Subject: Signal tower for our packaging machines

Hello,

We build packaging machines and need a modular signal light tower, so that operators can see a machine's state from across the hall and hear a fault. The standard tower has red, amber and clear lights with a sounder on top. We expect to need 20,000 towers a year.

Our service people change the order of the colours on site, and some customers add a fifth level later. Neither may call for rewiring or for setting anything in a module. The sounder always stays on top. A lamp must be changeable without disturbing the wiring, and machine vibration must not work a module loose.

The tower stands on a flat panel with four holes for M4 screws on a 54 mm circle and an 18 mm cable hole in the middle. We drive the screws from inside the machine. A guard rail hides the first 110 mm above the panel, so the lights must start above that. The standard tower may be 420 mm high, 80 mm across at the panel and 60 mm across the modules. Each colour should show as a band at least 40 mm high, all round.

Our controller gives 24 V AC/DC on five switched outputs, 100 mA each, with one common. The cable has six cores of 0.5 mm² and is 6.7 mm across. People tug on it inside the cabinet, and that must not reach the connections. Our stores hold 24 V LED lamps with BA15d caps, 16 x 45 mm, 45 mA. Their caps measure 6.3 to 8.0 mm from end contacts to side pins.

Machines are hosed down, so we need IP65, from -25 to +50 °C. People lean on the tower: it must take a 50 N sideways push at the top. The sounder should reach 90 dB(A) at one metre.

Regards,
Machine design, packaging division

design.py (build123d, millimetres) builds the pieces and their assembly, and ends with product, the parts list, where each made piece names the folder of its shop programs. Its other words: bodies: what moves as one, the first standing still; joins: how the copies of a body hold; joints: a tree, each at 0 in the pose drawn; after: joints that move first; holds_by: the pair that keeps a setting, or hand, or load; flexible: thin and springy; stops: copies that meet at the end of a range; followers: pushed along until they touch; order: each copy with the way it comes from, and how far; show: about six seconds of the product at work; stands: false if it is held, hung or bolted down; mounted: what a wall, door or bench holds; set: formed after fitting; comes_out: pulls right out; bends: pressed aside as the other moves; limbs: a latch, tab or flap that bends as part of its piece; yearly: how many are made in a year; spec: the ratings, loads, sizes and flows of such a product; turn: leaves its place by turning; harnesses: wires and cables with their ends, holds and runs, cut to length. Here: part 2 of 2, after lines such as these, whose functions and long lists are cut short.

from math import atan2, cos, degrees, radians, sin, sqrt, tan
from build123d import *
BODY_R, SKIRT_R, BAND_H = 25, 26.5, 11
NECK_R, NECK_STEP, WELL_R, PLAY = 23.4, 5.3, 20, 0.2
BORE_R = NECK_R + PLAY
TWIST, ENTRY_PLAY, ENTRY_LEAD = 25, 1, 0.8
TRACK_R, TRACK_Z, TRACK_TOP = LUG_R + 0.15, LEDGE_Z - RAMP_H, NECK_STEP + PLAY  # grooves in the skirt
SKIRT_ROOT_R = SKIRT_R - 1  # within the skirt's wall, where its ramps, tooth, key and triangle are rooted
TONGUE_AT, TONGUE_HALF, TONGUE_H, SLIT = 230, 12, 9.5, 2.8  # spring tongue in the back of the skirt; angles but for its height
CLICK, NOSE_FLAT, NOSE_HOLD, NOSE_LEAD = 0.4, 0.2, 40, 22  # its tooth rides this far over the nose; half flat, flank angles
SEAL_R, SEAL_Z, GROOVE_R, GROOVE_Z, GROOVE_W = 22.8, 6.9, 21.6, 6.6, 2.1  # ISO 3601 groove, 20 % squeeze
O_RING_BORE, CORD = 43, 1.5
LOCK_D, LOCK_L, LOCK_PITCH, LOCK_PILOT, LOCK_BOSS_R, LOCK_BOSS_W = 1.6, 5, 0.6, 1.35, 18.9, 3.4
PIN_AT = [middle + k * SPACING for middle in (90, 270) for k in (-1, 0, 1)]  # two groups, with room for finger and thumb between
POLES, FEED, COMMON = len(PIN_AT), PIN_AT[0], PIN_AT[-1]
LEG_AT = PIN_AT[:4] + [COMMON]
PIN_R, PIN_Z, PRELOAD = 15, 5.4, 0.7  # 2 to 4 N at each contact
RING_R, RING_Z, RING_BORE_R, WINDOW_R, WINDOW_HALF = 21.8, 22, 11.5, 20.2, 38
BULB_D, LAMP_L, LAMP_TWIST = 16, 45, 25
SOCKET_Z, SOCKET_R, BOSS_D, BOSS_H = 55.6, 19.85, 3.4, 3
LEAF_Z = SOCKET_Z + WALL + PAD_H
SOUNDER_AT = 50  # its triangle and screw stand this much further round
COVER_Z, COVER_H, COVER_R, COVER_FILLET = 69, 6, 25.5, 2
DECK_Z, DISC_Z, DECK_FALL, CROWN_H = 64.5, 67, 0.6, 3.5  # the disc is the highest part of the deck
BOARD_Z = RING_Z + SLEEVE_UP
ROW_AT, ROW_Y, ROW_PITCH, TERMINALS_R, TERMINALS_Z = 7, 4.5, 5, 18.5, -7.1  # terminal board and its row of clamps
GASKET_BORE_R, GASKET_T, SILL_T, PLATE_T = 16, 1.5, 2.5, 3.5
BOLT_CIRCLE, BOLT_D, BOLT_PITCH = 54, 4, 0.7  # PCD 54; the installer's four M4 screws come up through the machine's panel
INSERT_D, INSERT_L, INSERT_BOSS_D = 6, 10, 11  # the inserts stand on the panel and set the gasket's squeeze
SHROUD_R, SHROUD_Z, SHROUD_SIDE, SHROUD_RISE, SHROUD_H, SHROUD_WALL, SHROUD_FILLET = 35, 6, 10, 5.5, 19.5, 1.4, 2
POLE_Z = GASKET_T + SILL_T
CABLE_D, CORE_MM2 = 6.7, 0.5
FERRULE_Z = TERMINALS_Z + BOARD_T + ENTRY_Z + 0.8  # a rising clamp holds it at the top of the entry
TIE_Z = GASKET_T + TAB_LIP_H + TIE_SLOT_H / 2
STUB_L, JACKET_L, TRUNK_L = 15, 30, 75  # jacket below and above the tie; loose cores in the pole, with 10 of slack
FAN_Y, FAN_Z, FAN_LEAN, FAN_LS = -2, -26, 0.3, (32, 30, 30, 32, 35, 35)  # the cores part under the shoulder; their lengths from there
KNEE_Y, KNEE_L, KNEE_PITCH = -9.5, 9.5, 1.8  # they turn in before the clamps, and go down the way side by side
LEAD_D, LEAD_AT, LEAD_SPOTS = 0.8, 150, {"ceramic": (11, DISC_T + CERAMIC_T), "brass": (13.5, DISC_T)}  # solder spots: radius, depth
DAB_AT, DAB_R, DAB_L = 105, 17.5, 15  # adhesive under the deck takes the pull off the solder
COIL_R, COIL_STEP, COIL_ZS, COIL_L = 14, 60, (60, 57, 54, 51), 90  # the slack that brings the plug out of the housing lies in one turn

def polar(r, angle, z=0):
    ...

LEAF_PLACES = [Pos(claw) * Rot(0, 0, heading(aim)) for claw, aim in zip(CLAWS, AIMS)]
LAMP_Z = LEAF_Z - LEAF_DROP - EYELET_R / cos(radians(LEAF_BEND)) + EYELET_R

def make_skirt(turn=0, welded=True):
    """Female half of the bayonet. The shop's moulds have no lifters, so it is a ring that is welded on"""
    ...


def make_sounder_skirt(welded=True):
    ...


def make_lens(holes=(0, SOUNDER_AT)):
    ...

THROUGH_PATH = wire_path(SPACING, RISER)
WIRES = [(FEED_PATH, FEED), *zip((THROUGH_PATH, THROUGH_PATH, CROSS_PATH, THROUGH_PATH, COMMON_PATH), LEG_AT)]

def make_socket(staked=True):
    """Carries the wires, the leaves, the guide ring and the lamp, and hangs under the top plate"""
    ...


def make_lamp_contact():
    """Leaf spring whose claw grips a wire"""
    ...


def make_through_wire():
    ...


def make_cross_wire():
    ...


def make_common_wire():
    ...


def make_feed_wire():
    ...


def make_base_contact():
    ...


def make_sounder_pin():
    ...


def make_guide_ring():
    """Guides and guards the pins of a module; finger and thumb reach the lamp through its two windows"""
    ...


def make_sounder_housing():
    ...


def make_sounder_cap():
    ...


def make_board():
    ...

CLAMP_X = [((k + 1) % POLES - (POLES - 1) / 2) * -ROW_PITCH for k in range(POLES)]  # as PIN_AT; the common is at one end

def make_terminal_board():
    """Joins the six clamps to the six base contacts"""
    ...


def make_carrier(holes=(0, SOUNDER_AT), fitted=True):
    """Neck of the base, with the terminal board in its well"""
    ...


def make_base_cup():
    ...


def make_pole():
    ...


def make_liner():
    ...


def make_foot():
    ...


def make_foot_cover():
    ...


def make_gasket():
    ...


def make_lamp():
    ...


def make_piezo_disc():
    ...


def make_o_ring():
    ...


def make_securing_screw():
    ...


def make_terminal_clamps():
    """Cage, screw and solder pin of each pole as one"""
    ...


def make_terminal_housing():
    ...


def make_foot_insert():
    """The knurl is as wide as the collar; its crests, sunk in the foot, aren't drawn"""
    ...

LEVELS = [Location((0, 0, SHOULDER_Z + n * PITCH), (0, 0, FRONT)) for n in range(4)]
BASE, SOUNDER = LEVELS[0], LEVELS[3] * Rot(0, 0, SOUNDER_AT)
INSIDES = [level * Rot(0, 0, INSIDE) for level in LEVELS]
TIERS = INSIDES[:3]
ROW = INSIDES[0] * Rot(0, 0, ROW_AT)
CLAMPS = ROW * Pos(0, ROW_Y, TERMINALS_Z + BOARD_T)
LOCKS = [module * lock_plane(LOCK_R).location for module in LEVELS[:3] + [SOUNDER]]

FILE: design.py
if __name__ == "__main__":
    lens, socket, leaf, ring, lamp = make_lens(), make_socket(), make_lamp_contact(), make_guide_ring(), make_lamp()
    through, cross, common, feed = make_through_wire(), make_cross_wire(), make_common_wire(), make_feed_wire()
    contact, pin, insert = make_base_contact(), make_sounder_pin(), make_foot_insert()
    skirt, o_ring, lock = make_skirt(), make_o_ring(), make_securing_screw()
    assembly = Compound(children=[
        Location() * make_gasket(),  # Foot gasket-1
        Pos(0, 0, GASKET_T) * make_foot(),  # Foot-1
        *[Pos(polar(BOLT_CIRCLE / 2, 45 + 90 * k)) * insert for k in range(4)],  # Foot insert
        Pos(0, 0, SHROUD_Z) * make_foot_cover(),  # Foot cover-1
        Pos(0, 0, POLE_Z) * make_pole(),  # Pole-1
        Pos(0, 0, POLE_Z) * make_liner(),  # Liner-1
        BASE * make_base_cup(),  # Base cup-1
        BASE * make_carrier(),  # Terminal carrier-1
        ROW * Pos(0, 0, TERMINALS_Z) * make_terminal_board(),  # Terminal board-1
        CLAMPS * make_terminal_housing(),  # Terminal block housing-1
        CLAMPS * make_terminal_clamps(),  # Terminal block clamps-1
        *[INSIDES[0] * Rot(0, 0, at) * contact for at in PIN_AT],  # Base contact
        LEVELS[0] * lens,  # Red lens-1
        LEVELS[1] * lens,  # Amber lens-1
        LEVELS[2] * lens,  # Clear lens-1
        LEVELS[0] * skirt,  # Red skirt-1
        LEVELS[1] * skirt,  # Amber skirt-1
        LEVELS[2] * skirt,  # Clear skirt-1
        *[tier * Pos(0, 0, SOCKET_Z) * socket for tier in TIERS],  # Lamp socket
        *[tier * Pos(0, 0, LEAF_Z) * at * leaf for tier in TIERS for at in LEAF_PLACES],  # Lamp contact
        *[tier * Rot(0, 0, FEED) * feed for tier in TIERS],  # Feed wire
        *[tier * Rot(0, 0, at) * through for tier in TIERS for path, at in WIRES if path is THROUGH_PATH],  # Through wire
        *[tier * Rot(0, 0, PIN_AT[2]) * cross for tier in TIERS],  # Cross wire
        *[tier * Rot(0, 0, COMMON) * common for tier in TIERS],  # Common wire
        *[tier * Pos(0, 0, LAMP_Z) * lamp for tier in TIERS],  # Lamp
        *[inside * Pos(0, 0, RING_Z) * ring for inside in INSIDES],  # Guide ring
        *[level * Pos(0, 0, GROOVE_Z + GROOVE_W / 2) * o_ring for level in LEVELS],  # O-ring
        *[at * lock for at in LOCKS],  # Securing screw
        LEVELS[3] * make_sounder_housing(),  # Sounder housing-1
        SOUNDER * make_sounder_skirt(),  # Sounder skirt-1
        SOUNDER * Pos(0, 0, COVER_Z) * make_sounder_cap(),  # Sounder cap-1
        SOUNDER * Pos(0, 0, DISC_Z) * make_piezo_disc(),  # Piezo disc-1
        INSIDES[3] * Pos(0, 0, BOARD_Z) * make_board(),  # Driver board-1
        *[INSIDES[3] * Pos(polar(PIN_R, at, PIN_Z)) * pin for at in (FEED, COMMON)],  # Sounder pin
    ])


def copies(name, count, first=0):
    return [f"{name}-{first + k + 1}" for k in range(count)]


def spot(place, *xyz):
    return list((place * Pos(*xyz)).position)


def way(place, *xyz):
    return list((place * Pos(*xyz)).position - place.position)


def tier_wires(n):
    """In the order of their pins."""
    through = copies("Through wire", 3, 3 * n)
    return [f"Feed wire-{n + 1}", *through[:2], f"Cross wire-{n + 1}", through[2], f"Common wire-{n + 1}"]


def tier_steps(n):
    """Ring, wires and leaves are put on the socket at the bench, and go into the lens as one."""
    wires, leaves = tier_wires(n), copies("Lamp contact", 2, 2 * n)
    claws = [{"group": f"claw {2 * n + k + 1}", "steps": [{"put": [wires[-k]]}, {"put": [leaves[k]], "from": way(TIERS[n] * at, 1, 0, 0), "travel": 4}]}
             for k, at in enumerate(LEAF_PLACES)]
    return [*claws,
            {"group": f"insert {n + 1}", "steps": [
                {"put": [f"Lamp socket-{n + 1}"]},
                {"put": [f"Guide ring-{n + 1}"], "from": BELOW, "travel": 15},
                *[{"put": [wire], "from": ABOVE, "travel": 65} for wire in wires[1:-1] + [f"@{claw['group']}" for claw in claws]]]},
            {"group": NAMES[n], "steps": [
                {"put": [SHELLS[n]]},
                {"put": [SKIRTS[n]], "from": BELOW, "travel": 10},
                {"put": [f"@insert {n + 1}"], "from": BELOW, "travel": 72},
                {"put": [f"Lamp-{n + 1}"], "turn": {**AXIS, "angle": -LAMP_TWIST}, "from": BELOW, "travel": 62},
                {"put": [f"O-ring-{n + 2}"], "from": ABOVE, "travel": 8}]}]


def tongue(n):
    """The part of a skirt that bends out as its tooth passes the nose."""
    at = TONGUE_AT - (SOUNDER_AT if n == 3 else 0)  # in the skirt's own frame
    corners = [polar(r, at + side * (TONGUE_HALF + 0.3), z) for r, z in ((TRACK_R - 0.05, -0.1), (SKIRT_R + 0.05, TONGUE_H)) for side in (1, 0, -1)]
    corners.append(polar(BORE_R, at))
    return {"name": f"{NAMES[n]} detent", "of": SKIRTS[n], "box": [[pick(v) for v in zip(*corners)] for pick in (min, max)],
            "at": spot(LEVELS[n], polar(SKIRT_ROOT_R, TONGUE_AT, TONGUE_H)), "axis": way(LEVELS[n], polar(1, TONGUE_AT - 90)),
            "range": [0, degrees((CLICK + 0.05) / (TONGUE_H - TRACK_Z))]}


def control_cable():
    """The machine's cable: its jacket is tied in the foot, and its cores run up the pole to a ferrule in each clamp"""
    ends = {"machine": {"by": "open", "at": [0, 0, TIE_Z - STUB_L], "out": ABOVE},
            "jacket": {"by": "strip", "at": [0, 0, TIE_Z + JACKET_L], "along": ABOVE}}
    runs, cores, wires = [["machine", STUB_L, "tie", JACKET_L, "jacket", TRUNK_L, "fan"]], [], []
    for x, length, (net, colour, amps) in zip(CLAMP_X, FAN_LS, CORES):
        pin, clamp = str(sorted(CLAMP_X).index(x) + 1), f"clamp {net}"
        knee_x = x * KNEE_PITCH / ROW_PITCH
        knee_z = FERRULE_Z - sqrt(KNEE_L ** 2 - (x - knee_x) ** 2)
        ends[clamp] = {"board": "Terminal board-1", "ref": "J1", "out": way(CLAMPS, 0, -1, 0)}
        runs.append({"via": ["fan", length, spot(ROW, knee_x, KNEE_Y, knee_z), spot(ROW, x, KNEE_Y, FERRULE_Z), clamp], "dressed": True})
        cores.append([net, pin, pin, colour, amps])
        wires.append([net, f"jacket.{pin}", f"{clamp}.{pin}", f"{CORE_MM2} mm2 {colour}", amps])
    return {"name": "Control cable", "after": "O-ring-1", "ends": ends, "runs": runs, "wires": wires,
            "holds": {"tie": {"tie": "Foot-1", "at": [0, 0, TIE_Z], "along": ABOVE},
                      "fan": {"at": spot(ROW, 0, FAN_Y, FAN_Z), "along": way(ROW, 0, -FAN_LEAN, 1)}},
            "cables": [{"kind": f"{POLES}x{CORE_MM2} control cable", "d": CABLE_D, "from": "machine", "to": "jacket", "cores": cores}]}


def disc_leads():
    """The disc's twisted pair is plugged into the driver board before that goes into the housing"""
    inside = INSIDES[3]
    spots = {name: spot(inside, polar(r, LEAD_AT, DISC_Z - depth - LEAD_D / 2)) for name, (r, depth) in LEAD_SPOTS.items()}
    coil = [spot(inside, polar(COIL_R, DAB_AT - k * COIL_STEP, z)) for k, z in enumerate(COIL_ZS, 1)]
    return {"name": "Disc leads", "after": "Piezo disc-1",
            "ends": {"disc": {"on": "Piezo disc-1", "by": "lead", "at": spots["ceramic"], "pins": spots,
                              "out": way(inside, polar(1, LEAD_AT - 90, -0.3))},
                     "driver": {"board": "Driver board-1", "ref": "J3"}},
            "holds": {"dab": {"by": "glue", "on": SHELLS[3], "at": spot(inside, polar(DAB_R, DAB_AT, DECK_Z - LEAD_D - PLAY)),  # MS polymer
                              "along": way(inside, polar(1, DAB_AT - 90))}},
            "runs": [["disc", DAB_L, "dab"], {"via": ["dab", COIL_L, *coil, "driver"], "cover": "twisted"}],
            "wires": [["PIEZO", "disc.ceramic", "driver.1", "AWG28 red", DISC_AMPS], ["VBUS", "disc.brass", "driver.2", "AWG28 black", DISC_AMPS]]}


ABOVE, BELOW, AXIS = [0, 0, 1], [0, 0, -1], {"at": [0, 0, 0], "axis": [0, 0, 1]}
NAMES = ["red tier", "amber tier", "clear tier", "sounder"]
UNDER = ["base"] + NAMES[:3]
SHELLS = ["Red lens-1", "Amber lens-1", "Clear lens-1", "Sounder housing-1"]
SKIRTS = ["Red skirt-1", "Amber skirt-1", "Clear skirt-1", "Sounder skirt-1"]
NECKS = ["Terminal carrier-1"] + SHELLS[:3]
SOUNDER_PINS, BASE_CONTACTS, INSERTS = copies("Sounder pin", 2), copies("Base contact", POLES), copies("Foot insert", 4)
# For each joint, the pins above it and the legs below it, by their angles
PINS = [dict(zip(PIN_AT, tier_wires(n))) for n in range(3)] + [dict(zip((FEED, COMMON), SOUNDER_PINS))]
LEGS = [dict(zip(PIN_AT, BASE_CONTACTS))] + [dict(zip(LEG_AT, tier_wires(n)[1:])) for n in range(3)]
BACK_OUT = 10 * 360
BLACK, GREY = "#2e2e2e plastic", "#8e8e8e plastic"
BRONZE = {"material": "phosphor bronze", "finish": "tin", "flexible": True}
TERMINAL_BLOCK = "terminal block, 6 poles, pcb 5.00 mm, M3 rising clamps for 0.14 to 1.5 mm2, 300 V, 10 A, screws proof to 0.87 N m"
LEVEL_AMPS, DISC_AMPS = 0.045, 0.02  # a lamp may stand at any level
CORES = [*[(f"LEVEL{n}", colour, LEVEL_AMPS) for n, colour in enumerate(("red", "orange", "white", "blue", "green"), 1)],
         ("COM", "black", (POLES - 1) * LEVEL_AMPS)]  # as CLAMP_X; level 4 is the sounder, level 5 is spare

product = {
    "name": "Modular signal stack light tower",
    "yearly": 20000,
    "pieces": {
        "Foot gasket": {"folder": "foot_gasket", "material": "rubber NBR", "finish": "black rubber"},
        "Foot": {"folder": "foot", "material": "PC", "finish": BLACK},
        "Foot cover": {"folder": "foot_cover", "material": "PC-ABS", "finish": BLACK},
        "Pole": {"folder": "pole", "material": "aluminium 6063-T6", "finish": "#8c8c8c anodised aluminium"},
        "Liner": {"folder": "liner", "material": "HIPS", "finish": BLACK},
        "Base cup": {"folder": "base_cup", "material": "PC V0", "finish": BLACK},
        "Terminal carrier": {"folder": "terminal_carrier", "material": "PC V0", "finish": BLACK, "set": True},
        "Terminal board": {"folder": "terminal_board", "material": "FR4", "finish": "green"},
        "Base contact": {"folder": "base_contact", **BRONZE},
        **{f"{tint} {piece}": {"folder": piece, "material": "PC", "finish": f"{colour} translucent plastic", **more}
           for tint, colour in (("Red", "#b00c14"), ("Amber", "#e8620c"), ("Clear", "#ececec"))
           for piece, more in (("lens", {}), ("skirt", {"set": True}))},
        "Lamp socket": {"folder": "lamp_socket", "material": "PC V0", "finish": "white plastic", "set": True},
        "Lamp contact": {"folder": "lamp_contact", "material": "stainless spring steel 301", "finish": "nickel", "flexible": True},
        "Feed wire": {"folder": "feed_wire", **BRONZE},
        "Through wire": {"folder": "through_wire", **BRONZE},
        "Cross wire": {"folder": "cross_wire", **BRONZE},
        "Common wire": {"folder": "common_wire", **BRONZE},
        "Guide ring": {"folder": "guide_ring", "material": "PC V0", "finish": "clear"},
        "Sounder housing": {"folder": "sounder_housing", "material": "PC", "finish": GREY},
        "Sounder skirt": {"folder": "sounder_skirt", "material": "PC", "finish": GREY, "set": True},
        "Sounder cap": {"folder": "sounder_cap", "material": "PC", "finish": GREY},
        "Driver board": {"folder": "driver_board", "material": "FR4", "finish": "green"},
        "Sounder pin": {"folder": "sounder_pin", **BRONZE},
        "Lamp": {"bought": "LED lamp BA15d 16 x 45, 24 V AC/DC 1.1 W, in the colour of its lens", "finish": "clear", "material": "PC", "grams": 8},
        "Piezo disc": {"bought": "piezo buzzer disc 35 x 0.53, 30 nF, 80 V peak to peak, with 115 mm AWG28 leads in a JST PHR-2 housing",
                       "finish": "brass", "material": "brass C260", "grams": 3.5},
        "O-ring": {"bought": f"ORING {O_RING_BORE}x{CORD}", "material": "rubber NBR"},
        "Securing screw": {"bought": "thread-forming countersunk screw 1.6 x 5, stainless", "material": "stainless steel 304",
                           "finish": "stainless steel",
                           "threads": [{"male": True, "d": LOCK_D, "pitch": -LOCK_PITCH, "from": [0, 0, -0.7], "to": [0, 0, -LOCK_L]}]},
        "Terminal block housing": {"bought": TERMINAL_BLOCK, "material": "pa66", "finish": "green plastic", "grams": 1.6},
        "Terminal block clamps": {"bought": TERMINAL_BLOCK, "material": "brass, tinned", "finish": "tin", "grams": 4.5},
        "Foot insert": {"bought": "knurled tapered heat-set insert M4 x 10, 6 across, brass", "material": "brass C360", "finish": "brass",
                        "threads": [{"male": False, "d": BOLT_D, "pitch": BOLT_PITCH, "from": [0, 0, 0], "to": [0, 0, INSERT_L]}]},
    },
    "bodies": {
        "base": ["Foot-1"],
        **{NAMES[n]: [SHELLS[n], SKIRTS[n], f"Lamp socket-{n + 1}", f"Guide ring-{n + 1}", f"Lamp-{n + 1}", f"O-ring-{n + 2}",
                      *copies("Lamp contact", 2, 2 * n), *tier_wires(n)] for n in range(3)},
        "sounder": [SHELLS[3], SKIRTS[3], "Sounder cap-1", "Piezo disc-1", "Driver board-1", "Guide ring-4", *SOUNDER_PINS],
        **{f"{name} screw": [f"Securing screw-{n + 1}"] for n, name in enumerate(NAMES)},
    },
    "joins": [
        ["Foot gasket-1", "Foot-1", "glue"],  # self-adhesive
        *[[insert, "Foot-1", "press"] for insert in INSERTS],  # pressed in hot
        ["Pole-1", "Foot-1", "glue"], ["Pole-1", "Base cup-1", "glue"],
        ["Foot cover-1", "Foot-1", "snap"],
        ["Terminal carrier-1", "Base cup-1", "weld"], *[[skirt, shell, "weld"] for skirt, shell in zip(SKIRTS, SHELLS)],  # ultrasonic
        ["Terminal carrier-1", "Terminal board-1", "stake"],
        *[[part, "Terminal board-1", "solder"] for part in BASE_CONTACTS + ["Terminal block clamps-1"]],
        *[[f"Lamp socket-{n + 1}", part, "stake"] for n in range(3) for part in (SHELLS[n], f"Guide ring-{n + 1}", *copies("Lamp contact", 2, 2 * n))],
        *[[f"Lamp socket-{n + 1}", wire, "stake"] for n in range(3) for wire in tier_wires(n)],
        *[[f"Lamp contact-{2 * n + k + 1}", tier_wires(n)[-k], "clamp"] for n in range(3) for k in range(2)],
        *[[part, SHELLS[3], "glue"] for part in ("Piezo disc-1", "Sounder cap-1", "Guide ring-4")],  # ultrasound would crack the piezo disc
        *[[pin, "Driver board-1", "solder"] for pin in SOUNDER_PINS],
    ],
    "joints": [
        # At the end of its turn a module lifts off, and a lamp comes out by a push and a turn
        *[{"name": f"{name} twist", "type": "hinge", "on": UNDER[n], "moves": name, **AXIS, "range": [0, TWIST + ENTRY_PLAY],
           "after": {f"{name} lock": BACK_OUT}, "holds_by": [f"{name} detent", NECKS[n]]} for n, name in enumerate(NAMES)],
        *[{"name": f"{name} lock", "type": "screw", "on": under, "moves": f"{name} screw", "at": spot(at, 0, 0, 0), "axis": way(at, 0, 0, 1),
           "pitch": LOCK_PITCH, "range": [0, BACK_OUT], "comes_out": True} for name, under, at in zip(NAMES, UNDER, LOCKS)],
    ],
    "stops": [{"joint": f"{name} twist", "at": end, "between": [SKIRTS[n], NECKS[n]]}
              for n, name in enumerate(NAMES) for end in (0, TWIST + ENTRY_PLAY)],
    "limbs": [tongue(n) for n in range(4)],
    "followers": [{"joint": f"{name} detent", "between": [f"{name} detent", NECKS[n]], "toward": -1} for n, name in enumerate(NAMES)],
    "bends": [[pins[at], legs[at]] for pins, legs in zip(PINS, LEGS) for at in pins if at in legs],  # each pin slides along its leg
    "harnesses": [control_cable(), disc_leads()],  # no lead crosses a joint: the contact wires carry each level up the stack
    "order": [
        {"put": ["Foot-1"]},
        {"put": INSERTS, "from": BELOW, "travel": 15},
        {"put": ["Foot gasket-1"], "from": BELOW, "travel": 10},
        {"put": ["Pole-1"], "from": ABOVE, "travel": 25},
        {"put": ["Liner-1"], "from": ABOVE, "travel": 115},
        {"put": ["Foot cover-1"], "from": ABOVE, "travel": 115},
        {"group": "cup", "steps": [{"put": ["Base cup-1"]}, {"put": ["Terminal carrier-1"], "from": ABOVE, "travel": 20}]},
        {"put": ["@cup"], "from": ABOVE, "travel": 25},
        {"group": "terminals", "steps": [{"put": ["Terminal board-1"]},  # soldered away from the plastic
                                         {"put": ["Terminal block housing-1", "Terminal block clamps-1"], "from": ABOVE, "travel": 10},
                                         {"put": BASE_CONTACTS, "from": ABOVE, "travel": 20}]},
        {"put": ["@terminals"], "from": ABOVE, "travel": 25},
        {"put": ["O-ring-1"], "from": ABOVE, "travel": 8},
        *[step for n in range(3) for step in tier_steps(n)],
        {"group": "driver", "steps": [{"put": ["Driver board-1"]}, {"put": SOUNDER_PINS, "from": BELOW, "travel": 10},
                                      {"put": ["Guide ring-4"], "from": BELOW, "travel": 30}]},
        {"group": "sounder", "steps": [{"put": [SHELLS[3]]}, {"put": [SKIRTS[3]], "from": BELOW, "travel": 10},
                                       {"put": ["Piezo disc-1"], "from": ABOVE, "travel": 10},
                                       {"put": ["Sounder cap-1"], "from": ABOVE, "travel": 10}, {"put": ["@driver"], "from": BELOW, "travel": 50}]},
        *[{"put": [f"@{name}"], "turn": {**AXIS, "angle": TWIST}, "from": ABOVE, "travel": 20} for name in NAMES],
        *[{"put": [f"Securing screw-{n + 1}"], "from": way(at, 0, 0, 1), "travel": 8} for n, at in enumerate(LOCKS)],
    ],
    "show": [
        {"light": True, "seconds": 1.5}, {"light": False, "seconds": 0.3},
        {"move": {"red tier lock": BACK_OUT}, "seconds": 0.6}, {"move": {"red tier twist": TWIST}, "seconds": 0.8},
        {"move": {"red tier twist": 0}, "seconds": 0.8}, {"move": {"red tier lock": 0}, "seconds": 0.6},
        {"light": True, "seconds": 1.5},
    ],
    "stands": False,
    "mounted": ["Foot-1", "Foot gasket-1"],
    "spec": {"volts": 24, "watts": 4, "ip": 65, "celsius": [-25, 50], "size": [70, 70, None],
             "mates": [["Foot-1", "PCD 54"]], "loads": [{"on": "Sounder cap-1", "newtons": 50, "way": [1, 0, 0]}]},
}
